**Hand-over after the customer visit**

The customer is a consumer brand that sells through electronics chains and has everything made under contract. They want a foldable GPS camera quadcopter for people buying their first one, to take on walks and holidays. The handset comes from another supplier. Volume is 30,000 a year.

What they need:

- EU class C0: under 250 g at take-off.
- Folded, with propellers on, it goes into their case, 150 × 105 × 65 mm inside.
- Arms open and fold by hand with no more than 3 N at the end, and stay where they are put.
- Supply 3.7 V nominal, 28 W in hover, 0.26 h of flight on a charge.
- Full-throttle lift at least 1.5 times the weight, for a breeze.
- Video at 1920 × 1080, sent to a phone and stored on a microSD card (15 × 11 × 1 mm). The pilot turns the view in flight from the horizon to straight down.
- It holds its place by GPS outdoors, and low over a floor where there is no GPS.
- At dusk the pilot can see which way it points.
- The battery changes without tools. A spare charges from USB-C while the first one flies, within 4 hours on a 5 V, 1 A phone charger.
- Dry weather only.

The brand's ceiling is 38 euros ex works, with one battery and without the handset. They would rather lose a feature than go over it.

The maker is a plastics moulder with its own electronics line. Its mould bases take two side slides at most, and it can't reliably fill plastic edges thinner than 0.4 mm. Final assembly is by hand, with screwdrivers and soldering irons.

The designer's answer:

## What the numbers ask for

28 W for 0.26 h is 7.28 Wh. A 2,000 mAh cell at 3.7 V holds 7.4 Wh, so the flight would take 98% of it, and with a tenth in reserve only 0.24 h would remain. I chose 2,200 mAh: 0.9 × 8.14 / 28 = 0.26 h. This cell measures 10 × 30 × 66.5 mm and weighs 41 g. Four small brushless motors add 4 × 7.3 = 29 g. I set the whole aircraft at 187 g, so it weighs 1.83 N and each rotor lifts 0.459 N in hover.

The load cases for an arm are:

- full throttle, about 0.77 N at the motor (estimate)
- touchdown on one leg, 1.8 N at rest; the shock of a hard landing has still to be worked out
- the motor's reaction, up to 5 mN m about the upright

## Rotor size, then arm length

| Propeller | Ideal hover power, T^1.5/√(2ρA), four rotors | Verdict |
|---|---|---|
| 65 mm | 13.9 W | needs about half of the 28 W to become ideal lift power |
| 90 mm | 10.1 W | needs a little over a third; chosen |

The arms are 73 mm from hinge to motor. Open, the rotors stand 171 mm apart across and 147 mm lengthwise. Each disc's edge stays 40 mm from the middle, 7 mm outside the widest part of the body.

## Folding four arms into the case

| Layout | Result |
|---|---|
| All arms level, side by side when folded | the outer pair's hinges move out by 5.4 + 4.6 = 10 mm a side, so the body grows about 20 mm wider, and heavier |
| All arms level, end to end | about 53 mm of arm in a 150 mm case; even with the arms straight out, the discs end 25.6 + 53 − 45 ≈ 34 mm from the middle, with no room beside the body's 33.3 mm |
| Front pair high, rear pair low | 142 × 91 × 58 mm with propellers; chosen |

The front arms fold 121.7° back and the rear arms 126° forward. A rear motor with its hub stands 22.4 mm above its arm's underside and has to pass under the head. The hinges are therefore 28.3 mm apart in height. The hub clears the head by only about 0.4 mm. Lifted through the play in its hinge, at most 1°, the motor rises by up to 73 × tan 1° = 1.3 mm and the hub strikes, so the head's underside has to rise or the play shrink.

This has a price. The rear arms must fold first, with their propellers turned along them, because the front legs sweep through their room. The front legs are 35 mm long, while the rear arms need only a 6.8 mm foot.

## Two seams, because the hinges are at two heights

One seam can't clamp both pairs. I put a hull with a deck in the middle. The front hinges lie between hull and top shell, and the rear ones between hull and belly cover. At each hinge a 1.7 mm screw draws post and spigot together through the arm's root ring.

An 11 N wave washer seats each arm on a ring of 5.2 mm radius, which gives 57 N mm. Hover asks for at most 0.459 × 78 = 36 N mm about the ring's far edge, and full throttle for 60, less 6 for the motor's own weight. The 3 N mm left over rest on an estimate: lift and washer force must be measured, and a stiffer washer fitted if the arm tips. Touchdown on one leg exceeds this, and the arm then tips through its end play, about 1°.

The arm is held by a steel leaf that clicks into two notches of the ring. Friction alone would loosen with wear. Each notch lies 2.5° beyond its stop, so the leaf pulls the arm against it.

The motor leads can't pass through a 3.6 mm post with a screw in it. They lie on the flank that faces away from the fold and wind up to 9 mm round the hub.

## Axes: need against supply

| Axis | Needs | Has |
|---|---|---|
| Rotor | 3.0 mN m in hover, 4.9 at full throttle (estimates) | 7,000 rpm/V outrunner, 4 rated, 5 peak; two 1.5 × 4 × 2 bearings |
| Fold | holds against 5 mN m | detent, about 110 mN m (estimate) |
| Camera tilt | 2 mN m washer friction + 0.05 N × 9 mm = 2.5 mN m, plus the flat lead | 2 g servo, 5 rated, 15 at stall |

Direct drive saves a gear pair at each corner. The blades swing on the hub's posts, so they fold for the case and give way when they strike something.

## A camera that only tilts

A three-axis gimbal steadies the picture better, but it needs three motors and their drives. The cost ceiling rules it out. One servo turns the camera through two equal acetal sectors. Teeth of full height would end in tips of 0.3 mm, which the mould can't fill. These are 0.1 mm shorter: their tips are 0.41 mm wide, and on average 1.35 pairs of teeth are still in mesh. Ribs stop it 2° beyond level and 2° beyond straight down. A light wave washer keeps it from rattling in its play.

## Battery and boards

The pack slides out of the tail on two pinch latches. Pack and tail are 6 mm longer than a 2,000 mAh cell would need, so that the latches keep their length. That costs about 4 g of cell, 2 g of plastic and 1 W in hover. A belly hatch would take the floor that the video module and the downward-looking flow camera need. Chamfers on the pack's lower edges pass the tunnel's rails only the right way up. The charger sits in the pack, so a spare charges alone. It is set to 0.75 A.

The flight board stands on four silicone bellows of 0.4 N/mm. With about 4 g on them it swings at √(1600/0.004)/2π ≈ 100 Hz, well below the rotors' 233 Hz at 14,000 rpm. The compass sits in the nose, away from the battery leads, which carry up to 16 A.

Two lamps shine through the nose and one under each arm. The flight, drive, charge and lamp boards are our own; the camera, GPS, video and flow modules, cell, servo, motors and connectors are bought.

## Pieces and how they are made

At 30,000 a year moulds pay for themselves.

| Pieces | Material | Process | What it asks of the shape |
|---|---|---|---|
| Hull | ABS | moulded, two slides | slides form the flanks above the rear shoulders; that uses the maker's limit |
| Top shell, belly cover, tunnel, nose panel, button | ABS | two-plate moulds | 1.1 mm shell walls, 0.6° on ribs and bosses |
| Arms, handed; undercovers with leg or foot | ABS | two-plate moulds | arms open below; undercovers symmetrical, so one fits left and right |
| Lenses, lamp windows | clear PC | polished moulds | gates kept off the visible face |
| Hubs, blades | PA6 | moulded | 0.4 mm trailing edge; no draft in the hub's shaft bore, as it would thin the middle post to 0.36 mm |
| Tilt sectors | acetal | moulded | flatted bores |
| Camera case, battery tray and lid | ABS | moulded | lid welded to tray |
| Detent springs | stainless steel 420 | stamped, formed, hardened | bends of 0.85 mm inner radius |
| Foam pads | foam | die cut | rectangles with rounded corners |
| Boards | FR4 | etched, placed, reflowed | screw, pin or damper holes |

## Leads

Each arm carries three 26 AWG phase leads and two thin lamp leads, clamped by foam before the hinge. They are soldered to the drive board before it is screwed down. Most other leads end in keyed plugs. Those to the belly cover have loops, so it can be plugged while held 25 mm off.

## Building and opening it

1. Close each arm with its motor, leads and lamp.
2. With the hull upside down, fit the camera and servo, rear arms, battery tunnel and belly cover.
3. Turn it over. Fit the front arms, drive board, flight board, nose, compass and GPS.
4. Set the button on its switch and close the top shell with screws from below.
5. Fit the propellers, then slide in the battery.

Propellers come off with two screws each. A front arm needs the top shell off, a rear arm the belly cover too, and the leads have to be unsoldered.

## Check against the brief

| Target | Verdict |
|---|---|
| Under 250 g | met, 187 g; class C0's limits of 19 m/s and 120 m of height fall to the software and aren't shown yet |
| Case 150 × 105 × 65 mm | met, 142 × 91 × 58, with the blades laid in |
| At most 3 N to fold; stays put | to be tested; 0.11 N m / 73 mm = 1.5 N, plus the washer's friction |
| 3.7 V | met, one cell |
| 28 W in hover | to be tested; estimate 26 W |
| 0.26 h | to be tested; at 28 W and with a tenth in reserve, 0.9 × 8.14 / 28 = 0.26 h |
| Lift 1.5 times the weight | to be tested; 4 × 0.77 / 1.83 = 1.7 |
| View from level to straight down | met, with 2° beyond each end |
| 1920 × 1080, phone link, microSD | camera and card fit; link to be tested |
| Holding place, with and without GPS | to be tested |
| Direction visible at dusk | to be tested; the arm lamps' colours, front and rear, have yet to be set |
| Battery change without tools | met |
| Spare charges alone, within 4 h | to be tested; 2.2 / 0.75 = 2.9 h, plus the slow end of the charge |
| Dry weather | met; no seals, and the belly has vents |
| 38 euros | not costed; served by the single tilt axis, direct drive and shared undercovers. It must be costed before moulds are ordered, and a feature dropped if it comes out higher |
| Two slides | met, at the limit |
| 0.4 mm edges | missed at the blades' trailing edges: 0.4 mm upright, but 0.4 × cos 27° = 0.36 mm square to the sloping blade, so they must grow to about 0.45 mm; met, at the limit, at the hub's middle post 1.2 − 0.8 = 0.4 mm, and the tilt gears' tooth tips, 0.41 mm |

The weak spots are the flight time, the fixed folding order, the rear hubs' room under the head, these thin places and the motors. At full throttle they run above their rated torque and, by estimate, just 2% under their peak, so that is for bursts only. Even this stays open until torque and winding heat are measured; if they are too high, a stronger motor is needed. The 0.4 mm trailing edge also costs some drag.

design.py (build123d, millimetres) builds the pieces and their assembly, and ends with product, the parts list, where each made piece names the folder of its shop programs. Its other words: bodies: what moves as one, the first standing still; joins: how the copies of a body hold; joints: a tree, each at 0 in the pose drawn; after: joints that move first; holds_by: the pair that keeps a setting, or hand, or load; stops: copies that meet at the end of a range; couples: gears, screws, belts and cables; followers: pushed along until they touch; cables: drawn only; order: each copy with the way it comes from, and how far; show: about six seconds of the product at work; comes_out: pulls right out; bends: pressed aside as the other moves; limbs: a latch, tab or flap that bends as part of its piece; yearly: how many are made in a year; spec: the ratings, loads, sizes and flows of such a product; drives: what moves each axis; tools: tool points with their payload; balances: it walks, flies, swims or balances. Part 1 of 4:

FILE: design.py
"""Folding GPS camera quadcopter. The nose points to -y; left is -x."""
from collections import namedtuple
from functools import cache
from math import acos, atan, ceil, cos, degrees, radians, sin, tan

from build123d import *


# ---- Mouldings in general
WALL = 1.1  # shell wall
RIB = 1.1  # ribs and inner walls at their free edge
DRAFT = 0.6  # ribs, bosses and cores
PLAY = 0.1  # a side, between mouldings that fit or run
LEAD_IN = 0.3

# Thread-forming screws: thread, head, head height, pilot, clearance hole, well for the head, boss
Screw = namedtuple("Screw", "d head high pilot clear well boss")
SHELL_SCREW = Screw(1.7, 3.2, 1.4, 1.3, 1.9, 3.7, 3.7)
SMALL_SCREW = Screw(1.4, 2.7, 1.15, 1.1, 1.6, 3.1, 3.2)
SHELL_SCREW_L, SMALL_SCREW_L, CAMERA_SCREW_L = 7, 4, 6
SEAT = 1.2  # plastic under a screw's head
M16, M16_PITCH, M16_CLEAR, M16_HEAD, M16_HEAD_H = 1.6, 0.35, 1.8, 3.2, 1.3  # ISO 7045 M1.6
MOTOR_SCREW_L, HUB_THREAD_L, HUB_SHANK_D = 3, 1.8, 2.2  # a hub screw is drawn tight on its shoulder, and its thread ends inside the bell

# ---- Body: heights
BELLY_Z, LOW_SEAM, DECK_Z, TOP_SEAM, CROWN_Z = 7.2, 11, 29, 36, 49.9
DECK_TOP = DECK_Z + WALL
TAIL_Y, WAIST = 69, 20.9
TRUNK_DRAFT = 0.75

# Plans of the right half, nose to tail: x, y, corner radius, then the lean of the side that follows in each stage
NOSE = [(0, -65.8, 50), (17, -61.3, 2), (28.8, -53, 1.5), (31.5, -38, 4), (31.5, -26.5, 3)]
TAIL = [(WAIST, 46, 20), (20, TAIL_Y, 2.5)]
CHEEK_Y = -55.7
TRUNK = [(0, CHEEK_Y, 0), (16.3, CHEEK_Y, 0.8), (19.7, -51.5, 1), (WAIST, -42, 3), *TAIL]
CHIN_LEVELS, CHIN_LEANS = (TOP_SEAM, 33.4, 26), [(1.5, 35), (1.5, 25), (1.5, 1.5), (1.5, 1.5), (1.5, 1.5), (1.5, 1.5)]
HEAD = [*NOSE, (17, -14.9, 0)]
BROW_LEVELS, BROW_LEANS = (TOP_SEAM, 37.8, 52), [(1.5, 22), (1.5, 16), (1, 1), (1, 1), (1.5, 6), (1.5, 12), (1.5, 13), (1.5, 25)]
TOP_PLAN = [*NOSE, (WAIST, -18, 1), *TAIL]
JAW = [(22.5, DECK_Z), (34, 32.3)]  # the head's underside, x and z
COVE_LEVELS, COVE_LEANS, COVE_OUT = (29.3, 28.6, 27.7, 26.3), (62, 34, 12), 2.0  # blend from the head into the waist
# Crown sections: y, height in the middle, x and z of the crease, z of the flank at FLANK_X
FLANK_X, FLANK_HOLLOW = 33, 0.55
CROWN = [(-68, 37.9, 17.9, 37.6, 36.4), (-59, 42.2, 17.8, 41.7, 40.1), (-50, 45.5, 17.5, 44.7, 42.5), (-41, 47.9, 17.3, 46.9, 44.1),
         (-32, 49.3, 17.1, 48.2, 44.9), (-23, CROWN_Z, 17, 48.7, 44.9), (-12, CROWN_Z, 16.7, 48.7, 43.6), (2, 49.6, 16, 48.5, 41.4),
         (18, 49, 15, 47.9, 39.4), (34, 48.1, 14, 47.1, 38), (50, 46.9, 13, 46, 37), (72, 44.6, 11.6, 43.8, 36.2)]

# Rear shoulders
SHOULDER_X = 33.3
SHOULDER = [(17, 10.8, 0), (30, 20.5, 2), (SHOULDER_X, 24.5, 2), (SHOULDER_X, 41.3, 3), (17, 52.2, 0)]
SHOULDER_TOP = [(20.3, 25.6), (21.2, 23.4), (22.8, 22.2), (31, 19.6), (34.2, 16)]  # x, z: a cove through three points, then two facets
SHOULDER_DROPS = [(10, 3.4), (26, 0), (40, 0), (54, 3)]  # y, and how far the top sinks there
SOLE_Z, SOLE_EDGE = 3.4, 5  # lower shoulder: underside, and top of its chamfer
SOLE_INNER = [(17.4, 8), (19.2, 4.7), (20.5, SOLE_Z)]
POCKET_X = 21.7  # inner wall of the rear arm's pocket
SKID_X, SKID_T, SKID_Y = 28.2, 1.3, (31.2, 37.4)
PAD_D, PAD_Z = 6.2, 2.3  # raised ring round the shoulder screw

# Belly
BELLY_LEAN, CHEEK_Z, CHEEK_RAMP = 35, 8.3, (-44, -36)
KEEL = [(0, -35, 0), (9, -35, 3), (13, -29, 3), (13, 42, 3), (9, 48, 3)]
KEEL_Z, KEEL_LEAN = 6.5, 52
FLOW_AT, FLOW_Z, FLOW_D, FLOW_LEAN, FLOW_HOLE = (4.3, 29), 5, 10.6, 40, 5  # housing of the optical flow camera
VENT_X, VENT_Y, VENT_PITCH, VENT_COUNT, VENT = 15.1, -1, 3.6, 7, (2.8, 1.3)
CARD_Y, CARD_W, CARD_Z, CARD_SILL = -1, 11.6, 9.75, 19  # takes a microSD card, 15 x 11 x 1
PIP_AT, PIP_D, PIP_H = (16.6, -18), 1.5, 0.25  # two pips

# Screws of the shells, right side
NOSE_SCREW, NOSE_SEAT = (25.2, -44), 34.2
TAIL_SCREW = (11, 63.3)
BELLY_SCREW, BELLY_SEAT = (15.3, -27.8), 21
SHOULDER_SCREW, SHOULDER_SEAT = (26.4, 40.5), 12
TUNNEL_SCREW, TUNNEL_SEAT = (9.9, -24.4), 22.3
TAB_Y, BELLY_TAB_Y, TAB_DOWN = (0, 43), (-20, 53), 1.5  # locating tabs across both seams

PANEL = [(0, 33.1), (10.8, 33.1), (13.8, 35), (16.4, 35), (18.6, 33), (20.8, 31.9), (27, 31.9), (27.9, 33), (28, TOP_SEAM),
         (27.8, 39.5), (26.5, 40.6), (18.6, 40.8), (17.5, 40.4), (16.2, 39.3), (14, 38)]
PANEL_T, EYE_SINK, EYE_BEVEL, EYE_LAND, LENS_LAP = 2.2, 1.2, 0.8, 0.7, 0.4
EYE = [(19.6, 35.2, 2), (21.5, 33.4, 1), (26.4, 33.5, 0.6), (26.4, 39.2, 0.6), (19.5, 38.4, 1.4)]
EYE_X, EYE_Z = 22.8, 36.4
LENS_RELIEF = 3  # width of a notch under each lens's seat, which takes the vestige of its gate
GRILLE_PITCH, GRILLE_SLOT, GRILLE_ROWS = 3, (2.1, 0.7, 65), [(10, 36.5), (7, 34.6)]
PANEL_BOSS = (17, 37.3)
PANEL_RIBS = [(10, 34.1, 37), (24, 32.8, 39.6)]  # ribs behind the panel: x, top of the hull's, foot of the top shell's
NOSE_BOARD, NOSE_BOARD_Y, NOSE_BOARD_Z, NOSE_SLOT_X = (52, 7, 1), -47.6, 36.6, 10
LED_D, LED_H, LED_RIM, LED_PITCH, LED_LEG, LED_HOLE = 3, 5.2, 3.8, 2.54, 0.5, 0.9  # T-1 lamp

# Power button
BUTTON_Y, BUTTON_D, BUTTON_FLANGE, BUTTON_Z = -15, 8.3, 10.4, 47.2
BUTTON_PLAY = 0.35  # under its collar, so that no sum of tolerances presses the switch
COLLAR_Z = BUTTON_Z + BUTTON_PLAY
SWITCH_W, SWITCH_BODY, SWITCH_H, SWITCH_KNOB, SWITCH_TRAVEL, SWITCH_LEGS = 6, 3.5, 10, 3.5, 0.25, (9, 4.5)
ANVIL_X, ANVIL_D, ANVIL_GAP = 3.5, 2.4, 0.5  # two posts catch the flight board when the button is pressed

# ---- Arms: built along +x from the hinge, with their underside on z = 0
ARM_L, ARM_HALF, ARM_DRAFT = 73, 4.6, 1
RING_R, RING_H, RING_WALL, RING_HUB = 5.4, 6.9, 1.2, 6
POST_D, SPIGOT_H, END_PLAY = 3.6, 1.9, 0.15
WASHER, WASHER_GAP = (4, 7, 0.2, 0.7, 2), 0.5  # a wave washer on the hull presses each arm against the other shell: bore, outside, strip, free height, waves
SPINE_T, SPINE_END = 1.6, 13.4  # rib in an arm's root
# The leads lie on the flank that faces away from the fold, and wind round the hub; angles run from the arm toward that flank
WINDOW_FROM, WINDOW_Z = 100, 3.5  # the notch in the ring's upper half: where it starts, and its sill
SLOT_X, SLOT_TO = 4.6, 112  # the slot that they are laid into from below: end of the arm's wall, and start of the ring
POD_R, POD_H, POD_SEAT = 8.9, 7.4, 5.6
# Beam sections: x, half width, height of the eave, half width and height of the crest
BEAM = [(0, ARM_HALF, 6.4, 4, RING_H), (13.4, ARM_HALF, 6.4, 4, RING_H), (15.4, ARM_HALF, 7.3, 3.2, 8.7), (18, ARM_HALF, 7.7, 2.9, 9.4),
        (56, ARM_HALF, 5.8, 2.9, 7.4), (62, 5, 5.1, 2.9, 7.2), (68, 6, 4, 2.9, 7)]
COVER_T, COVER_START, COVER_SCREWS = WALL, 7, (21, 59)
LEG_SCREW = (2.6, 4.4)  # two screws beside the leg, from the motor's axis
CLAMP, CLAMP_X = (7.2, 5, 3), 14.7  # a foam pad, squeezed by a quarter, presses the wires against the arm's walls
RISER_CLAMP, RISER_CLAMP_Z = (7, 5, 1.5), 24.5  # a pad on the battery tunnel presses a rear arm's leads against the hull
FORK_X, FORK_Y, FORK_GAP, FORK_Z = 17, 7, 1.5, 41.4  # a fork on the deck pinches a front arm's leads
DISH_H, DISH_R, DISH_RIM = 1.6, 7.4, 0.9  # the dish under a pod keeps a rim
BUMP_L, BUMP_H, BUMP_RAMP = 20.5, 1.3, 1.9
LAMP_WINDOW, LAMP_BOARD, LAMP_PINS, LAMP_Z, PIN_D = (5, 2.4), (15, 5.4, 0.8), 11.6, 1.9, 1.4
CAP_FROM, CAP_SLOPE = 9, 0.46  # the slanted cap over the leg, measured from the motor's axis
# Leg sections about the motor's axis: z, inner face and its half width, widest place and its half width, tip and its half width
FRONT_LEG = [(7, 5.4, 2.9, 10.9, 4.7, 15.8, 2.7), (-6, 5.9, 2.7, 10.9, 4.55, 15.65, 2.6), (-35.1, 8, 2.4, 11, 4.1, 15.35, 2.3)]
REAR_LEG = [(7, 7.2, 2.9, 11.6, 4.7, 16.8, 2.7), (-2, 8.2, 2.7, 11.6, 4.55, 16.7, 2.6), (-6.8, 8.6, 2.4, 11.6, 4.2, 16.1, 2.3)]
# Right side: hinge, direction when open, angle to fold, leg, place of the lamp, radius under the pod, end of the ring's notch
Arm = namedtuple("Arm", "hinge sweep fold leg lamp blend window")
FRONT = Arm((25.6, -31.6, 35.1), -35, 121.7, tuple(FRONT_LEG), 44, 3.6, 290)
REAR = Arm((27.9, 28.6, 6.8), 38, -126, tuple(REAR_LEG), 41.7, 3, 228)
ANTENNA, ANTENNA_Z, BELLY_ANTENNA_Y = (0.6, 2.6, 26), -19.5, 52

DETENT_X, DETENT_L, DETENT_SPAN, DETENT_T, DETENT_H = 6.4, 27, 25, 0.4, 3.5  # DETENT_X: from the hinge to the leaf's near face
DETENT_BEND, DETENT_LEG = 0.85, 60  # inner radius of its bends, and the slope of the nose's legs
NOTCH_DEEP, NOTCH_HALF, PRELOAD = 0.95, 40, 0.6  # how far the nose sinks in, half the notch's angle, and how far the leaf is still bent there
NOTCH_LEAD, NOTCH_FLARE = 2.5, 0.8  # each notch lies this angle beyond its stop, and so draws the arm against it; height of its lead-in
LIP_Y, LIP_BITE, KEEPER_Y = 8, 0.1, 10.5  # two lips clip the leaf into its shell, and two ribs of the other shell keep it down

# ---- Motor 1503: z = 0 is its mounting face
BELL_R, BELL_Z, BELL_TOP, BELL_CAP, BELL_T, BELL_EDGE = 8.8, 2.5, 9.6, 2, 0.5, (1.2, 0.7)
BASE_D, BASE_H, TUBE_D, TUBE_H, MOTOR_PCD, LEAD_R = 14.8, 1.8, 5, 7, 9, 5.4
STATOR_D, STACK, STACK_Z, TOOTH, COIL, AIR_GAP = 15, 3, 3.5, 1.3, (2.8, 2.7, 4.6), 0.15
SHAFT_D, SHAFT_STUB, BEARING_D, BEARING_H, BEARING_Z = 1.5, 2.5, 4, 2, (0.9, 5)  # bearings 681X, 1.5 x 4 x 2
CLIP_D, CLIP_T, CLIP_GROOVE = 3, 0.3, 1.2

# ---- Propeller
PIVOT_R, HUB_POST, HUB_W, HUB_UNDER, HUB_TOP, HUB_SEAT, HUB_SOCKET = 4.2, 3.6, 5, 5.2, 7.2, 6, 2.9
HUB_FLATS = 2.4  # across the hub's middle post: the vestige of each blade's gate passes beside it
ROOT_D, ROOT_H, ROOT_LIFT, TRAILING = 5.2, 4.9, 0.1, 0.4  # TRAILING: the thinnest edge that the mould fills
AEROFOIL = [(0.04, 0.6), (0.14, 0.92), (0.33, 1), (0.65, 0.78)]  # from the round nose: share of the chord, and share of the thickness
# Blade sections from the pivot: x, y and z of the trailing edge, y and z of the leading edge, camber, thickness
BLADE = [(1.4, -1.5, 0.9, 1.5, 3.4, 0, 2.6), (4.8, -4.1, 0.35, 3.9, 4.4, 0.2, 2.2), (8.8, -6.1, 0.2, 5.4, 5.15, 0.35, 1.6),
         (12.8, -6.8, 0.15, 5.8, 5.25, 0.45, 1.3), (18.8, -6.4, 0.25, 5.2, 4.35, 0.45, 1), (25.8, -5.4, 0.65, 4, 3.25, 0.35, 0.9),
         (32.8, -4.2, 1.25, 2.6, 2.4, 0.2, 0.8), (37.8, -3, 1.75, 1.3, 2.1, 0.1, 0.7), (40.8, -1.5, 1.9, 0.1, 1.95, 0.02, 0.65)]
BLADE_SWING = (-117.5, 117.5)  # until the blade's neck meets the hub
STOWED = {FRONT: (90, 90, -90), REAR: (50, 112, -64)}  # for carrying: the hub's angle to the arm, and each blade's swing
# Corner: arm, side, sense of the rotor seen from above, and the angle at which its blades stand
CORNERS = {"front right": (FRONT, 1, 1, -32), "front left": (FRONT, -1, -1, 32), "rear right": (REAR, 1, -1, 17), "rear left": (REAR, -1, 1, -40)}

# ---- Camera: its case is built about the tilt axis, x right, y up, z forward
TILT_Y, TILT_Z, TILT_RANGE, TILT_OVER = -50, 17.8, 90, 2  # its stops lie TILT_OVER beyond both ends
CAMERA_W, CAMERA_H, CAMERA_FRONT, CAMERA_BACK, CAMERA_WALL = 23.4, 17.6, 7, 9.3, 1.2
CAMERA_BEVEL, CAMERA_LEANS = 1.6, (52, 40, 32)  # depth of the front bevel; its angle below, at the sides and above
LENS_X, LENS_RINGS = 4, [(9.8, 1.3), (7.2, 0.8), (5.2, 0.3)]  # diameter and height of each step of the lens ring
LENS_HOLE, BARREL_D, HOLDER, MODULE = 3.6, 7, (8, 3), (20.4, 14.6, 0.8)  # M7 lens on its sensor board
CAMERA_SCREWS = [(8.3, 5.6), (-8.3, -5.6)]
TRUNNION_D, RECESS_X, RECESS_Y, LINTEL_Z = 4, 12.6, -40.4, 27.9
TILT_PLAY, COLLAR_X = 0.05, (12.48, 12.1)  # a side, in the tilt drive's bearings; ends of the left and right collars
TILT_WASHER = (4.1, 6, 0.05, 0.6, 3)  # on the right trunnion; its 2 N mm of friction keep the camera from rattling in its play
FLEX_X, FLEX_W = 7.6, 3.4  # way of the camera's lead
MODULE_GEAR, TEETH, SECTOR_TEETH, BACKLASH, GEAR_W, GEAR_X, GEAR_HUB = 0.5, 28, 10, 0.05, 2, -14.1, 5.4
KEY_D, KEY_FLAT, KEY_PRESS = 3, 1.0, 0.08  # flatted shaft ends
SERVO_Y = TILT_Y + MODULE_GEAR * TEETH
SERVO, SERVO_X, SERVO_COLLAR = (16, 6.2, 14.2), -12.35, 4

# ---- Battery
PACK_HALF, PACK_FRONT, PACK_NECK, PACK_END, PACK_NARROW, PACK_Z, LID_Z, PACK_WALL = 16.5, -20.5, 55, 75, 12.6, 15.3, 27.7, 1.0
PACK_KEY, PACK_LEAD = 2, 0.8  # the chamfers on its lower edges pass the tunnel's rails only the right way up; lead-in of nose and mouth
PACK_GATE_X, PACK_GATE_W, GATE_RELIEF = 10.5, 4, (5, 1.5)  # the tray's gate is on its nose; a notch in the tunnel's end wall, wide and deep, takes the vestige
CELL, CELL_Y, CELL_TAPED = (30, 66.5, 10), -13.25, 4  # its pocket is 1.2 longer
LATCH_END, LATCH_T, LATCH_ROOT_R, BARB, BARB_RAMP, LATCH_ANGLE = 78, 1.7, 0.8, 0.9, 5, 5.8  # each latch meets its stop at a pinch of 6 N
GRIP_Y, GRIP_PITCH, GRIP_H, GRIP_END = 71, 2, 0.6, 1.5  # three ribs and an end flange for the fingertips
BAY_HALF, BAY_END, BAY_FLOOR, BAY_RIB_X, BAY_RIB_Y = 16.8, 54, 14.2, 14, [(16, 20.5), (40, 58)]
CONTACT, CONTACT_Z, BLADE_PITCH, BLADE_SIZE, CONTACT_NOTCH, CONTACT_TAIL = (13, 4.4, 5.4), 22.2, 2.5, (0.5, 5.6, 2.6), 9.6, (0.4, 1.6, 3)
CHARGE_BOARD, CHARGE_Y, CHARGE_Z, CHARGE_HOLES = (22.4, 18.6, 1), 64.5, 23.2, [(-8.8, -6.6), (8.8, -6.6)]
PACK_VENT, PACK_VENT_PITCH, PACK_VENT_COUNT = (5.2, 1.6), 3.2, 7
USB_W = 9.4  # opening for a USB-C socket, shell 8.94 x 3.26

# ---- Boards and modules
FLIGHT_BOARD, FLIGHT_Y, FLIGHT_Z, FLIGHT_HOLES = (29, 36, 1), -6, 37, (22.4, 29.4)
DAMPER_D, DAMPER_WAIST, DAMPER_LIP, DAMPER_BORE, BELLOWS, SLEEVE = 5.4, 4, 0.8, 3, (6.4, 3, 0.35), (2.1, 0.6)  # BELLOWS: diameter, height, wall
BARO_AT, FOAM, FOAM_CORNER = (5.8, -2.4), (5, 5, 3), 0.5
DRIVE_BOARD, DRIVE_Y, DRIVE_Z, DRIVE_HOLES = (34, 40, 1), 33.5, 33.5, (29, 35)
TONGUE = (14.4, 17)  # of the drive board, under the flight board: it carries the main switch and the shunt
GPS, GPS_Y, GPS_Z, GPS_HOLES, PATCH, SHIELD = (28, 20, 0.8), -35.6, 38.4, 23.4, (18, 18, 4), (16, 11, 2)
COMPASS, COMPASS_Y, COMPASS_Z, COMPASS_PINS = (13, 7, 0.8), -55.5, 32.2, 9.6  # in the nose, far from the battery's leads and the servo
VIDEO, VIDEO_Y, VIDEO_HOLES, MODULE_Z = (35, 32, 0.8), -1, [(-7, -13), (7, 13)], 11.1
FLOW, FLOW_HOLES = (12, 22, 0.8), 17.6
SOCKET_W, SOCKET_H = 2.9, 2  # 1 mm plug sockets on the bought modules
REAR_WAY = (18.55, 24.8, 1.5, 8)  # slot in the deck for a rear arm's wires: x, y, width, length
REAR_DOOR = (20.8, 37.5)  # from and to: the opening in the hull's wall that they swing in
FRONT_WAY = (10, -30.4, 7, 5)  # slot in the deck for the video module's lead and its plug
VIDEO_SOCKETS, VIDEO_COAX = {"servo": (1.4, -14.3), "camera": (FLEX_X, -14.3), "supply": (13.4, -14.3), "flow": (1.8, 14.3)}, (-8, 12.5)
GPS_SOCKET, FLOW_SOCKET, CAMERA_SOCKET = (11.6, 6), (-2.5, -4.5), (FLEX_X, -2.6)

# Sockets and wire holes, each from the middle of its board
SH_THICK, SH_LONG, SH_PLUG, COAX_H = 2.9, 4.25, 1.6, 2
LINK_POLES = 11
LINK_AT, DRIVE_LINK_AT, GPS_PLUG_AT, VIDEO_PLUG_AT, LAMP_PLUG_AT, COAX_AT = (0, 15.65), (-2, -17.65), (0, -15.65), (3.9, -15.25), (-4.6, -15.25), (-11.4, -2)
PHASE_X, PHASE_PITCH, PHASE_HOLE = 15.3, 5, 0.7
PHASE_PADS = [(PHASE_X, (k - 2.5) * PHASE_PITCH) for k in range(6)]  # three for the front motor, three for the rear
LAMP_PADS, POWER_PAD, POWER_HOLE, THIN_HOLE = [(11.2, y) for y in (-18.3, -16.3, 16.3, 18.3)], (2.5, -34.5), 1.5, 0.5
ARM_LAMP_PADS, NOSE_PADS = [(-3.2, 1.2), (-3.2, -1.2)], [(-3.6, -2.2), (-5.6, -2.2)]
CHARGE_PADS, THERMISTOR_PADS = [(-5, -7.6), (5, -7.6)], [(0.6, -7.8), (2.6, -7.8)]


# ======== Shapes that many pieces use
BOTTOM = (Align.CENTER, Align.CENTER, Align.MIN)
TOP = (Align.CENTER, Align.CENTER, Align.MAX)


def slope(angle):
    return tan(radians(angle))


def pair(x, y):
    return [(x, y), (-x, y)]


def four(size, y=0):
    return [(s * size[0] / 2, y + t * size[1] / 2) for t in (-1, 1) for s in (-1, 1)]


def whole(half, leans=()):
    """A closed outline from its right half, which starts on the middle line; and the leans of all its sides."""
    points = [*half, *((-p[0], *p[1:]) for p in half[:0:-1])]
    return (points, [*leans, *leans[-2::-1]]) if leans else points


def rectangle(x0, x1, y0, y1, radius=0):
    return [(x0, y0, radius), (x1, y0, radius), (x1, y1, radius), (x0, y1, radius)]


def shifted(points, gaps):
    """The counter-clockwise outline with each side moved inward by its gap."""
    gaps = gaps if isinstance(gaps, list) else [gaps] * len(points)
    ways = [Vector(b[0] - a[0], b[1] - a[1]).normalized() for a, b in zip(points, [*points[1:], points[0]])]
    moved = []
    for k, (x, y, *radius) in enumerate(points):
        p, q, g, h = ways[k - 1], ways[k], gaps[k - 1], gaps[k]
        turn = p.cross(q).Z
        move = (q * g - p * h) / turn if abs(turn) > 1e-9 else Vector(-q.Y, q.X) * h
        r = max(radius[0] - min(g, h) * (1 if turn > 0 else -1), 0.3) if radius and radius[0] else 0
        moved.append((x + move.X, y + move.Y, r))
    return moved


def outline(points, z=0):
    """A closed wire at height z through points (x, y, corner radius)."""
    spots, corners = [Vector(p[0], p[1], z) for p in points], []
    for k, p in enumerate(spots):
        a, b = (spots[k - 1] - p).normalized(), (spots[(k + 1) % len(spots)] - p).normalized()
        r, half = (*points[k], 0)[2], radians(a.get_angle(b) / 2)
        if cos(half) > 1e-6:
            corners.append((p + a * r / tan(half), p + (a + b).normalized() * (r / sin(half) - r), p + b * r / tan(half)) if r else (p,))
    edges = []
    for corner, following in zip(corners, [*corners[1:], corners[0]]):
        if len(corner) == 3:
            edges.append(Edge.make_three_point_arc(*corner))
        edges.append(Edge.make_line(corner[-1], following[0]))
    return Wire(edges)


def ruled(wires):
    """A straight loft whose flat sides are true planes."""
    faces = Solid.make_loft(wires, ruled=True).faces()
    flat = lambda face: Face(Wire.make_polygon([edge @ 0 for edge in face.outer_wire().order_edges()]))
    return Solid(Shell([flat(f) if f.geom_type == GeomType.BSPLINE and f.is_planar else f for f in faces]))


def faceted(points, levels, leans, inset=0, smooth=False):
    """The solid whose plan at levels[0] is given and whose sides lean inward from level to level.
    leans: one angle, a tuple with an angle for each stage, or a list of these for each side. inset gives the room behind a wall."""
    sides = [s if isinstance(s, tuple) else (s,) * (len(levels) - 1) for s in (leans if isinstance(leans, list) else [leans] * len(points))]
    walls, wires = inset if isinstance(inset, list) else [inset] * len(points), []
    for k, z in enumerate(levels):
        gaps = [sum(abs(levels[i + 1] - levels[i]) * slope(s[i]) for i in range(k)) + wall / cos(radians(s[max(k - 1, 0)])) for s, wall in zip(sides, walls)]
        wires.append(outline(shifted(points, gaps), z))
    return Solid.make_loft(wires) if smooth else ruled(wires)


def prism(points, start, end, plane=Plane.XY):
    """The outline, drawn in that plane, run from start to end along the plane's normal."""
    return Solid.extrude(plane * Face(outline(points, start)), plane.z_dir * (end - start))


def along_y(points, y0, y1):
    """An outline in x and z, run from y0 to y1."""
    return prism(points, -y0, -y1, Plane.XZ)


def along_x(points, x0, x1):
    """An outline in y and z, run from x0 to x1."""
    return prism(points, x0, x1, Plane.YZ)


def block(x0, x1, y0, y1, z0, z1):
    return Solid.make_box(abs(x1 - x0), abs(y1 - y0), abs(z1 - z0), Plane((min(x0, x1), min(y0, y1), min(z0, z1))))


def rib(x0, x1, y0, y1, root, tip, radius=0):
    """A drafted rib or pocket; the rectangle is its size at the tip."""
    return faceted(rectangle(min(x0, x1), max(x0, x1), y0, y1, radius), (tip, root), -DRAFT)


def turned(at, side):
    """The profile (radius, z) turned about the upright through at."""
    return Solid.revolve(Plane.XZ * Face(outline(side)), 360, Axis.Z).translate((at[0], at[1], 0))


def peg(at, root, tip, d, draft=DRAFT, lead=0):
    """A drafted boss, pin or hole of diameter d at its tip, where it may have a lead-in chamfer."""
    way, r = (1 if tip > root else -1), d / 2
    end = [(r, tip - way * lead), (r - lead, tip)] if lead else [(r, tip)]
    return turned(at, [(0, root), (r + abs(tip - root) * slope(draft), root), *end, (0, tip)])


def pilot(at, mouth, depth, screw):
    """The hole for a thread-forming screw, with its lead-in; depth is negative downward."""
    way, r, taper = (1 if depth > 0 else -1), screw.pilot / 2, abs(depth) * slope(DRAFT)
    return turned(at, [(0, mouth), (screw.d / 2, mouth), (r + taper / 3, mouth + way * LEAD_IN), (r - 2 * taper / 3, mouth + depth), (0, mouth + depth)])


def well(at, mouth, seat, screw):
    """The sunk room for a screw's head, and the clearance hole that leads on from its seat."""
    way = 1 if seat > mouth else -1
    r, end = screw.well / 2, seat + way * (SEAT + SPIGOT_H + 0.5)
    return turned(at, [(0, mouth), (r + abs(seat - mouth) * slope(DRAFT), mouth), (r, seat), (screw.clear / 2, seat), (screw.clear / 2, end), (0, end)])


def sector(r0, r1, angles, z0, z1):
    """A piece of a ring about the z axis."""
    face = Plane.XZ * Face(outline(rectangle(r0, r1, z0, z1)))
    return Solid.revolve(face, angles[1] - angles[0], Axis.Z).rotate(Axis.Z, angles[0])


def sides(*shapes):
    """Shapes of the right side, with their mirror images."""
    return [*shapes, *(s.mirror(Plane.YZ) for s in shapes)]


def arm_place(arm, side=1):
    x, y, z = arm.hinge
    return Location((side * x, y, z), (0, 0, arm.sweep if side > 0 else 180 - arm.sweep))


def polar(r, angle):
    return r * cos(radians(angle)), r * sin(radians(angle))


def lead_flank(arm):
    """The side of a right arm, +y or -y, on which its leads lie."""
    return -1 if arm.fold > 0 else 1


def on_flank(arm, points):
    """A counter-clockwise outline on the +y flank, moved to that of the leads."""
    return [(x, lead_flank(arm) * y) for x, y in points][::lead_flank(arm)]


def ring_window(arm):
    """The wedge that is cut from the top of an arm's root ring."""
    rim = [polar(RING_R + 2, WINDOW_FROM + k * (arm.window - WINDOW_FROM) / 3) for k in range(4)]
    return faceted(on_flank(arm, [(0, 0), *rim]), (WINDOW_Z, RING_H + 1), -DRAFT)


def lead_slot(arm):
    """It is open below and to the side, so that the leads are laid in with their plugs on."""
    inside, far = ARM_HALF - WALL - 0.3, RING_R + 1.5
    plan = [(0, 0), (SLOT_X + 1, 0), (SLOT_X + 1, inside), (SLOT_X, inside + 0.8), (SLOT_X, far), polar(far, SLOT_TO)]
    return faceted(on_flank(arm, plan), (RING_H - WALL, 0), -DRAFT)


NOSE_R = DETENT_BEND + DETENT_T


def ring_notches(arm):
    """For the detent's nose, open and folded."""
    apex, far = RING_R - NOTCH_DEEP + NOSE_R - NOSE_R / sin(radians(NOTCH_HALF)), RING_R + 0.5
    half = (far - apex) * slope(NOTCH_HALF)
    notch = faceted([(apex, 0, 0.9), (far, -half, 0), (far, half, 0)], (WINDOW_Z + PLAY, NOTCH_FLARE, 0), (-DRAFT, -30))
    beyond = -lead_flank(arm) * NOTCH_LEAD
    return [notch.rotate(Axis.Z, 180 - arm.sweep - angle) for angle in (-beyond, arm.fold + beyond)]


def hinge_faces(arm):
    """Heights of the lower shell's ring and boss, then of the upper shell's. The washer lies under a front arm and over a rear one."""
    z, sprung, bearing = arm.hinge[2], (END_PLAY, WASHER_GAP), (0.02, 0.02)
    under, over = (sprung, bearing) if arm is FRONT else (bearing, sprung)
    return [z - gap for gap in under], [z + RING_H + gap for gap in over]


def detent_z(arm):
    return hinge_faces(arm)[0][0]


def detent_ribs(arm, across, along, root, tip):
    """A rib at each end of the leaf; across runs inboard from the hinge, along outward from the leaf's middle."""
    x, y, _ = arm.hinge
    return [rib(x - across[0], x - across[1], *sorted(y + s * t for t in along), root, tip) for s in (-1, 1)]


def detent_rests(arm, floor, long):
    """The leaf's ends lean on them."""
    back = DETENT_X + DETENT_T + 0.03
    return detent_ribs(arm, (back, back + 3), (DETENT_SPAN / 2, DETENT_SPAN / 2 + long), floor, detent_z(arm) + DETENT_H)


def detent_keepers(arm, ceiling):
    return detent_ribs(arm, (DETENT_X - 0.1, DETENT_X + RIB), (KEEPER_Y - RIB / 2, KEEPER_Y + RIB / 2), ceiling, detent_z(arm) + DETENT_H + PLAY)


def hinge_ring(arm, root, face):
    """The ring on a shell that an arm's root bears on."""
    inner, outer, flare = RING_R - RING_WALL, RING_R - 0.2, abs(face - root) * slope(DRAFT)
    return turned(arm.hinge, [(inner - flare, root), (outer + flare, root), (outer, face), (inner, face)])


def hinge_seat(arm, floor):
    """What the lower shell gives a hinge: ring, boss, spigot and the detent's two lips."""
    (x, y, z), (ring, boss) = arm.hinge, hinge_faces(arm)[0]
    lips = [peg((x - DETENT_X - LIP_BITE + PIN_D / 2, y + s * LIP_Y), floor, ring + DETENT_H, PIN_D, lead=LEAD_IN) for s in (-1, 1)]
    return [hinge_ring(arm, floor, ring), peg(arm.hinge, floor, boss, RING_HUB), peg(arm.hinge, z - 1, z + SPIGOT_H, POST_D + PLAY, lead=LEAD_IN), *lips]


def hinge_post(arm, ceiling):
    """What the upper shell gives a hinge: ring, boss, the post that the screw draws onto the spigot, and the detent's keepers."""
    ring, boss = hinge_faces(arm)[1]
    return [hinge_ring(arm, ceiling, ring), peg(arm.hinge, ceiling, boss, RING_HUB), peg(arm.hinge, ceiling, arm.hinge[2] + SPIGOT_H, POST_D, lead=LEAD_IN),
            *detent_keepers(arm, ceiling)]


def hinge_screw_z(arm):
    return arm.hinge[2] - WASHER_GAP - RIB


# ======== The skin of the body; inset gives the room behind a wall of that thickness
@cache
def crown(inset):
    wires = []
    for y, top, x, crease, flank in CROWN:
        at = lambda across, z: Vector(across, y, z - 1.07 * inset)
        hollow = (crease + flank) / 2 - FLANK_HOLLOW * min((crease - flank) / 3.8, 1)
        wires.append(Wire([
            Edge.make_three_point_arc(at(-FLANK_X, flank), at(-(x + FLANK_X) / 2, hollow), at(-x, crease)),
            Edge.make_three_point_arc(at(-x, crease), at(0, top), at(x, crease)),
            Edge.make_three_point_arc(at(x, crease), at((x + FLANK_X) / 2, hollow), at(FLANK_X, flank)),
            Edge.make_line(at(FLANK_X, flank), at(FLANK_X, DECK_Z)),
            Edge.make_line(at(FLANK_X, DECK_Z), at(-FLANK_X, DECK_Z)),
            Edge.make_line(at(-FLANK_X, DECK_Z), at(-FLANK_X, flank))]))
    return Solid.make_loft(wires)


@cache
def top_skin(inset):
    plan, leans = whole(TOP_PLAN, BROW_LEANS)
    with BuildPart() as skin:
        add(faceted(plan, BROW_LEVELS, leans, inset))
        add(crown(inset), mode=Mode.INTERSECT)
    return skin.part


@cache
def jaw(inset):
    """All that lies above the head's underside."""
    (x0, z0), (x1, z1) = JAW
    return along_y(whole([(0, z0 + inset), (x0 - inset / 7, z0 + inset), (x1, z1 + 1.04 * inset), (x1, CROWN_Z)]), -70, 0)


@cache
def head_skin(inset):
    plan, leans = whole(HEAD, CHIN_LEANS)
    with BuildPart() as skin:
        add(jaw(inset))
        if not inset:
            add(faceted(shifted(whole(TRUNK), -COVE_OUT), COVE_LEVELS, COVE_LEANS, smooth=True))
        add(faceted(plan, CHIN_LEVELS, leans, inset), mode=Mode.INTERSECT)
    return skin.part


def trunk_skin(inset, bottom):
    return faceted(whole(TRUNK), (TOP_SEAM, bottom), TRUNK_DRAFT, inset)


def low_seam():
    """The outline in which hull and belly cover meet."""
    return shifted(whole(TRUNK), (TOP_SEAM - LOW_SEAM) * slope(TRUNK_DRAFT))


SHOULDER_Z = REAR.hinge[2] + RING_H + END_PLAY
SOLE_TOP = REAR.hinge[2] - END_PLAY


@cache
def shoulder_skin(inset):
    """The upper rear shoulder on the right."""
    wires = []
    for y, drop in SHOULDER_DROPS:
        p = [Vector(x - 0.5 * inset, y, z - drop - 0.9 * inset) for x, z in SHOULDER_TOP]
        rest = [*p[2:], Vector(p[-1].X, y, SOLE_Z), Vector(p[0].X, y, SOLE_Z), p[0]]
        wires.append(Wire([Edge.make_three_point_arc(*p[:3]), *(Edge.make_line(a, b) for a, b in zip(rest, rest[1:]))]))
    with BuildPart() as skin:
        add(faceted(SHOULDER, (SHOULDER_Z, DECK_Z), DRAFT, inset))
        add(ruled(wires), mode=Mode.INTERSECT)
    return skin.part


def pocket(inset):
    """The room above the right sole, in which the rear arm swings; with an inset, its inner wall too."""
    outside, top = 2 * SHOULDER_X, LOW_SEAM + 1
    wall = [(POCKET_X - inset, top), (POCKET_X - inset - 0.15, 0), (POCKET_X + 0.2, 0)] if inset else [(POCKET_X, top)]
    return along_y([*wall, (POCKET_X + 0.08, SOLE_TOP), (outside, SOLE_TOP), (outside, top)], 0, TAIL_Y)


@cache
def sole_skin(inset):
    """The lower rear shoulder on the right, with the wall that ties it to the belly."""
    (x0, z0), *_ = SOLE_INNER
    section = [*SOLE_INNER[1:], (SHOULDER_X + 3, SOLE_Z), (SHOULDER_X + 3, LOW_SEAM + 2), (x0 - 1.6, LOW_SEAM + 2), (x0 - 1.6, z0 + 2.9)]
    with BuildPart() as skin:
        add(faceted(SHOULDER, (LOW_SEAM, SOLE_EDGE, SOLE_Z - 1), [(1, 39)] * 4 + [(0, 0)], [1.15 * inset] * 4 + [0]))
        add(along_y(shifted(section, [inset, inset, 0, 0, 0, inset]), 0, TAIL_Y), mode=Mode.INTERSECT)
        add(pocket(inset), mode=Mode.SUBTRACT)
    return skin.part


@cache
def belly_skin(inset):
    (y0, y1), keel_top = CHEEK_RAMP, BELLY_Z + 0.3
    flow_top = BELLY_Z + 0.2 + inset
    with BuildPart() as skin:
        add(faceted(low_seam(), (LOW_SEAM, BELLY_Z + inset), BELLY_LEAN, inset))
        add(along_x([(-60, 0), (y1 + 8, 0), (y1 + 8, 2 * BELLY_Z - CHEEK_Z + inset), (y0, CHEEK_Z + inset), (-60, CHEEK_Z + inset)], -25, 25), mode=Mode.SUBTRACT)
        add(faceted(whole(KEEL), (keel_top + inset, KEEL_Z + inset), KEEL_LEAN, inset / 3))
        add(peg(FLOW_AT, flow_top, FLOW_Z + inset, FLOW_D - inset, FLOW_LEAN))
        add(sides(sole_skin(inset)))
    return skin.part


def arm_slot():
    """The room that the right front arm sweeps through both shells."""
    x, y, z = FRONT.hinge
    stop = [(arm_place(FRONT) * Pos(s, -ARM_HALF + 0.02)).position for s in (0, 18)]
    plan = [(stop[0].X, stop[0].Y), (stop[1].X, stop[1].Y), (stop[1].X, y + 18), (WAIST + 0.2, y + 18), (WAIST + 0.2, y)]
    return plan, z - END_PLAY, z + RING_H + END_PLAY


def panel_notch():
    return along_y(whole(PANEL), NOSE[0][1] - 1, NOSE[2][1] + 2.4)


def panel_ribs(root, tips, skin):
    """A shell's ribs, which take a knock on the nose panel."""
    with BuildPart() as ribs:
        add(sides(*(rib(x - RIB / 2, x + RIB / 2, NOSE[0][1], NOSE_BOARD_Y - NOSE_BOARD[2] - 1, root, tip) for (x, *_), tip in zip(PANEL_RIBS, tips))))
        add(skin, mode=Mode.INTERSECT)
        add(panel_notch() - nose_face(PANEL_T + 0.03), mode=Mode.SUBTRACT)
    return ribs.part


def camera_recess(top):
    return faceted(rectangle(-RECESS_X, RECESS_X, CHEEK_Y + WALL + 0.5, RECESS_Y), (LOW_SEAM, top), DRAFT)


def camera_mouth():
    low, high = RECESS_X - 0.1, RECESS_X - 0.3
    return along_y([(-low, LOW_SEAM - 1), (low, LOW_SEAM - 1), (high, LINTEL_Z, 1.5), (-high, LINTEL_Z, 1.5)], CHEEK_Y - 4, CHEEK_Y + 3)


def shaft_notch(y, width, x0, x1):
    """A slot from below whose round end bears a shaft at the height of the tilt axis."""
    r = width / 2
    return along_x([(y - r - 0.15, LOW_SEAM - 1), (y + r + 0.15, LOW_SEAM - 1), (y + r, TILT_Z + r, r - 0.05), (y - r, TILT_Z + r, r - 0.05)], x0, x1)


PITCH_R, TOOTH_PITCH = MODULE_GEAR * TEETH / 2, 360 / TEETH
TOOTH_MIDDLES = [(k - SECTOR_TEETH / 2 + 0.75) * TOOTH_PITCH for k in range(SECTOR_TEETH)]


def tilt_stop(end):
    """The y of the face that the camera's sector meets with its first (0) or last (-1) tooth."""
    return TILT_Y - PITCH_R * sin(radians(abs(TOOTH_MIDDLES[end]) + TOOTH_PITCH / 4 + TILT_RANGE / 2 + TILT_OVER - 90))


# ======== Body
def top_openings():
    """For the nose panel, the front arms and the button."""
    plan, slot_floor, slot_top = arm_slot()
    return [panel_notch(), *sides(faceted(plan, (slot_top, slot_floor), -DRAFT)), peg((0, BUTTON_Y), COLLAR_Z - 1, CROWN_Z + 1, BUTTON_D + 2 * PLAY)]


def make_top_shell():
    z = FRONT.hinge[2]
    inner = WAIST - WALL - PLAY - 0.05
    with BuildPart() as fittings:
        add(sides(*hinge_post(FRONT, CROWN_Z)))
        add(sides(peg(NOSE_SCREW, CROWN_Z, NOSE_SEAT, SHELL_SCREW.boss), peg(TAIL_SCREW, CROWN_Z - 4.6, TOP_SEAM, SHELL_SCREW.boss)))
        add(sides(rib(NOSE_SLOT_X - RIB / 2, NOSE_SLOT_X + RIB / 2, NOSE_BOARD_Y - 2.2, NOSE_BOARD_Y + 1, CROWN_Z, NOSE_BOARD_Z + NOSE_BOARD[1] / 2 + PLAY)))
        add(peg((0, BUTTON_Y), CROWN_Z, COLLAR_Z, BUTTON_FLANGE + 0.2))
        add(crown(WALL / 2), mode=Mode.INTERSECT)
    with BuildPart() as tabs:
        add(sides(*(rib(inner - 1.6, WAIST, t - RIB / 2, t + RIB / 2, CROWN_Z, TOP_SEAM) for t in TAB_Y)))
        add(top_skin(WALL / 2), mode=Mode.INTERSECT)
        add(sides(*(along_y([(inner - 1.6, TOP_SEAM - TAB_DOWN), (inner - 0.4, TOP_SEAM - TAB_DOWN), (inner, TOP_SEAM - 0.8), (inner, TOP_SEAM), (inner - 1.6, TOP_SEAM)],
                            t - RIB / 2, t + RIB / 2) for t in TAB_Y)))
    deep = SHELL_SCREW_L - SEAT + 0.7
    with BuildPart() as shell:
        add(top_skin(0))
        *notches, button_hole = top_openings()
        add([top_skin(WALL), *notches], mode=Mode.SUBTRACT)
        add([fittings.part, tabs.part, panel_ribs(CROWN_Z, [foot for *_, foot in PANEL_RIBS], top_skin(WALL / 2))])
        pilots = sides(pilot(FRONT.hinge, z + SPIGOT_H, deep + 0.6, SHELL_SCREW), pilot(NOSE_SCREW, NOSE_SEAT, deep + 1, SHELL_SCREW), pilot(TAIL_SCREW, TOP_SEAM, deep, SHELL_SCREW))
        add([button_hole, peg((0, BUTTON_Y), COLLAR_Z, COLLAR_Z + 0.5, BUTTON_D + 2 * PLAY, 40), *pilots], mode=Mode.SUBTRACT)
    return shell.part


def hull_wells():
    """The wells of the screws that hold the top shell."""
    return sides(well(FRONT.hinge, DECK_Z - 1, hinge_screw_z(FRONT), SHELL_SCREW), well(NOSE_SCREW, DECK_Z - 0.2, NOSE_SEAT - SEAT, SHELL_SCREW),
                 well(TAIL_SCREW, DECK_Z - 1, TOP_SEAM - SEAT, SHELL_SCREW))


FLIGHT_POST = FLIGHT_Z - DAMPER_LIP - BELLOWS[1]
SERVO_END = SERVO_X + SERVO[0]
PLUG_Y = PACK_FRONT - PACK_WALL - 2 * PLAY - CONTACT[1] / 2


def hull_notches():
    """For the front arms and the nose panel."""
    return [*sides(prism(*arm_slot())), panel_notch()]

def make_hull():
    inside, below = DECK_Z + WALL / 2, DECK_Z + 0.3
    cheek = RECESS_X + RIB
    servo_back = SERVO_Y + SERVO[1] / 2 + 0.17
    with BuildPart() as bosses:  # these stand on the slanted floor of the head
        add(sides(*hinge_seat(FRONT, DECK_Z), peg(NOSE_SCREW, DECK_Z, NOSE_SEAT, SHELL_SCREW.well + 2 * RIB)))
        add(jaw(WALL / 2), mode=Mode.INTERSECT)
    with BuildPart() as detent_seat:  # rests, end walls and floor; the rear end is tied to the wall
        back, end = DETENT_X + DETENT_T + 0.5, DETENT_L / 2 + PLAY
        add(detent_rests(FRONT, inside, end + RIB - DETENT_SPAN / 2))
        add(detent_ribs(FRONT, (DETENT_X - 0.2, back), (end, end + RIB), inside, detent_z(FRONT) + DETENT_H))
        add(detent_ribs(FRONT, (DETENT_X - 0.2, back), (LIP_Y - 0.4, end + 0.5), inside, detent_z(FRONT)))
        add(detent_ribs(FRONT, (DETENT_X - 1.2, back), (KEEPER_Y, end + RIB), inside, detent_z(FRONT))[1])
    with BuildPart() as shoulder:
        add(hinge_post(REAR, DECK_Z))
        add(peg(SHOULDER_SCREW, DECK_Z, SHOULDER_SEAT, SHELL_SCREW.boss))
        add(shoulder_skin(WALL / 2).fuse(block(WAIST - WALL, SHOULDER_X, 0, TAIL_Y, 0, SHOULDER_Z)), mode=Mode.INTERSECT)
    with BuildPart() as skirt:  # closes the pocket behind the arm; its end stops the arm when it is open
        stop = [(arm_place(REAR) * Pos(s, ARM_HALF + 0.02)).position for s in (7, 14)]
        add(faceted(SHOULDER, (SHOULDER_Z, SOLE_TOP), DRAFT))
        add(faceted(SHOULDER, (SHOULDER_Z, SOLE_TOP), -DRAFT, WALL), mode=Mode.SUBTRACT)
        add(faceted([(stop[0].X, stop[0].Y), (stop[1].X, stop[1].Y), (stop[1].X, TAIL_Y), (WAIST - 0.8, TAIL_Y), (WAIST - 0.8, SHOULDER_SCREW[1])], (SHOULDER_Z, SOLE_TOP), DRAFT), mode=Mode.INTERSECT)
        add(along_y([(0, 0), (POCKET_X + 0.35, 0), (POCKET_X + PLAY, LOW_SEAM), (0, LOW_SEAM)], 0, TAIL_Y), mode=Mode.SUBTRACT)
    with BuildPart() as shoulder_room:
        add(shoulder_skin(WALL))
        add(trunk_skin(0, LOW_SEAM), mode=Mode.SUBTRACT)
    with BuildPart() as recess:  # the camera's recess with its bearings, and the servo's pocket
        add(rib(-cheek, cheek, CHEEK_Y + 0.8, RECESS_Y + RIB - 0.05, below, LOW_SEAM))
        add(rib(-cheek, -RECESS_X, RECESS_Y + 0.5, servo_back + RIB, below, LOW_SEAM))
        add(rib(-RECESS_X - 0.5, SERVO_END + 0.2 + RIB, servo_back, servo_back + RIB, below, TILT_Z - 2))
        add(rib(SERVO_END + 0.2, SERVO_END + 0.2 + RIB, RECESS_Y + 0.5, servo_back + 0.5, below, TILT_Z + 3))
        add([camera_recess(DECK_Z), camera_mouth()], mode=Mode.SUBTRACT)
        add(shaft_notch(TILT_Y, TRUNNION_D + 2 * TILT_PLAY, -cheek - 1, cheek + 1), mode=Mode.SUBTRACT)
        add(shaft_notch(SERVO_Y, SERVO_COLLAR + 2 * TILT_PLAY, -cheek - 1, SERVO_X + 1), mode=Mode.SUBTRACT)
        add(rib(FLEX_X - FLEX_W / 2, FLEX_X + FLEX_W / 2, RECESS_Y - 1, RECESS_Y + 2, LOW_SEAM - 1, LINTEL_Z - 2), mode=Mode.SUBTRACT)
    with BuildPart() as keepers:  # they keep the tilt sectors on their shafts and the battery plug in its pocket
        add([rib(-WAIST, GEAR_X - GEAR_W - LEAD_IN - 0.25, y - RIB / 2, y + RIB / 2, below, TILT_Z - 2.5) for y in (TILT_Y, SERVO_Y)])
        add(rib(GEAR_X - GEAR_W + 0.7, 0.2 - cheek, CHEEK_Y, tilt_stop(0), below, TILT_Z + PITCH_R - 1))  # stops the camera when it looks down
        add(trunk_skin(WALL / 2, LOW_SEAM), mode=Mode.INTERSECT)
        add(sides(rib(CONTACT_NOTCH / 2 + 0.2, CONTACT[0] / 2 - 0.2, PLUG_Y - 1.5, PLUG_Y + 1.5, below, CONTACT_Z + CONTACT[2] + PLAY)))
    y0, y1, foot = NOSE_BOARD_Y - NOSE_BOARD[2] - 0.05, NOSE_BOARD_Y + 0.05, NOSE_BOARD_Z - NOSE_BOARD[1] / 2
    with BuildPart() as posts:
        add(sides(rib(NOSE_SLOT_X - RIB / 2, NOSE_SLOT_X + RIB / 2, y0 - 1.4, y1 + 1.4, inside, foot + 2.4)))  # forks for the nose lamp board
        add(along_x([(y0, foot), (y1, foot), (y1, foot + 2), (y1 + 0.4, foot + 2.5), (y0 - 0.4, foot + 2.5), (y0, foot + 2)], -NOSE_SLOT_X - 1, NOSE_SLOT_X + 1), mode=Mode.SUBTRACT)
        add(sides(peg(TAIL_SCREW, inside, TOP_SEAM, SHELL_SCREW.well + 2 * RIB), peg(BELLY_SCREW, below, BELLY_SEAT, SHELL_SCREW.boss),
                  peg(TUNNEL_SCREW, below, TUNNEL_SEAT, SHELL_SCREW.boss)))
        add([peg(at, inside, FLIGHT_POST, SHELL_SCREW.boss) for at in four(FLIGHT_HOLES, FLIGHT_Y)])
        add([peg(at, inside, FLIGHT_Z - ANVIL_GAP, ANVIL_D) for at in pair(ANVIL_X, BUTTON_Y)])
        for at in pair(COMPASS_PINS / 2, COMPASS_Y):
            add([peg(at, inside, COMPASS_Z, 2.4), peg(at, COMPASS_Z, COMPASS_Z + COMPASS[2] + 0.3, PIN_D, lead=0.2)])
        add(sides(*(peg((FORK_X + s * (FORK_GAP + PIN_D) / 2, FORK_Y), inside, FORK_Z, PIN_D, lead=LEAD_IN) for s in (-1, 1))))
        add(sides(rib(FORK_X - FORK_GAP / 2 - PIN_D - 0.1, WAIST - WALL / 2 - 0.1, FORK_Y - 0.9, FORK_Y + 0.9, inside, TOP_SEAM - 0.2)))
        add([peg(at, inside, DRIVE_Z, SMALL_SCREW.boss) for at in four(DRIVE_HOLES, DRIVE_Y)])
        add([peg(at, inside, GPS_Z, SMALL_SCREW.boss) for at in pair(GPS_HOLES / 2, GPS_Y)])
    with BuildSketch(Plane.XY.offset(DECK_Z)) as ways:  # for the wires, and for the air from the grille
        with Locations(*pair(*REAR_WAY[:2])):
            RectangleRounded(*REAR_WAY[2:], 0.6)
        with Locations(FRONT_WAY[:2]):
            RectangleRounded(*FRONT_WAY[2:], 1)
        with Locations((0, PLUG_Y + 0.8)):
            RectangleRounded(CONTACT_NOTCH, 4.4, 1)
        with Locations((0, FLIGHT_Y), (0, DRIVE_Y)):
            with GridLocations(7, 11, 3, 2):
                RectangleRounded(3.6, 7.5, 1.5)
    mouth = [(TAIL_Y - 1.3, DECK_Z), (TAIL_Y + 0.3, DECK_Z), (TAIL_Y + 0.3, DECK_Z + PACK_LEAD)]
    deep = SHELL_SCREW_L - SEAT + 0.7
    with BuildPart() as hull:
        add([trunk_skin(0, LOW_SEAM), head_skin(0), *sides(shoulder_skin(0))])
        # the rooms above and below the deck, and in the shoulders
        add([head_skin(WALL), trunk_skin(WALL, DECK_TOP), faceted(low_seam(), (LOW_SEAM, DECK_Z), DRAFT, RIB), *sides(shoulder_room.part)], mode=Mode.SUBTRACT)
        # openings for the front arms, the rear arms' wires, the nose panel, the camera and the battery
        add([*hull_notches(), *sides(rib(REAR_WAY[0], POCKET_X - 0.5, *REAR_DOOR, LOW_SEAM - 1, SHOULDER_Z + 2)),
             camera_mouth(), rib(-BAY_HALF, BAY_HALF, TAIL_Y - 3, TAIL_Y + 2, LOW_SEAM - 1, DECK_Z), along_x(mouth, -BAY_HALF, BAY_HALF)], mode=Mode.SUBTRACT)
        add([recess.part, keepers.part, posts.part, bosses.part, *sides(shoulder.part, skirt.part, detent_seat.part)])
        add(panel_ribs(DECK_Z, [top for _, top, _ in PANEL_RIBS], head_skin(WALL / 2)))
        add([*hull_wells(), *sides(pilot(REAR.hinge, REAR.hinge[2] + SPIGOT_H, deep + 3.8, SHELL_SCREW), pilot(SHOULDER_SCREW, SHOULDER_SEAT, deep + 0.6, SHELL_SCREW),
                                   pilot(BELLY_SCREW, BELLY_SEAT, deep, SHELL_SCREW), pilot(TUNNEL_SCREW, TUNNEL_SEAT, deep, SHELL_SCREW)),
             *(pilot(at, FLIGHT_POST, -3.55, SMALL_SCREW) for at in four(FLIGHT_HOLES, FLIGHT_Y)), *(pilot(at, DRIVE_Z, -3.55, SMALL_SCREW) for at in four(DRIVE_HOLES, DRIVE_Y)),
             *(pilot(at, GPS_Z, -5, SMALL_SCREW) for at in pair(GPS_HOLES / 2, GPS_Y))], mode=Mode.SUBTRACT)
        extrude(ways.sketch, amount=WALL, mode=Mode.SUBTRACT)
    return hull.part


def belly_wells():
    """The wells of the belly cover's screws."""
    return sides(well(REAR.hinge, SOLE_Z - 0.2, hinge_screw_z(REAR), SHELL_SCREW), well(SHOULDER_SCREW, PAD_Z - 1, SHOULDER_SEAT - SEAT, SHELL_SCREW),
                 well(BELLY_SCREW, KEEL_Z - 1, BELLY_SEAT - SEAT, SHELL_SCREW))


def video_screws():
    return [(x, VIDEO_Y + y) for x, y in VIDEO_HOLES]


def flow_screws():
    return [(FLOW_AT[0], FLOW_AT[1] + s * FLOW_HOLES / 2) for s in (-1, 1)]


def detent_gap():
    """The opening in the right pocket's inner wall that the detent stands in."""
    (x, y, _), end = REAR.hinge, DETENT_L / 2 + PLAY
    return rib(POCKET_X - 2 * WALL, x - DETENT_X + 0.6, y - end, y + end, LOW_SEAM + 1, detent_z(REAR))


def card_slot():
    """Its sill is level with the socket's floor, and falls away outside."""
    inside, outside = VIDEO[0] / 2 - 1, WAIST + 0.5
    section = [(inside, CARD_Z), (CARD_SILL, CARD_Z), (outside, CARD_Z - (outside - CARD_SILL) * slope(30)), (outside, LOW_SEAM), (inside, LOW_SEAM)]
    return along_y(section, CARD_Y - CARD_W / 2, CARD_Y + CARD_W / 2)


def camera_gap():
    return faceted(rectangle(-RECESS_X, RECESS_X, CHEEK_Y - 2, RECESS_Y), (LOW_SEAM, KEEL_Z), -DRAFT)
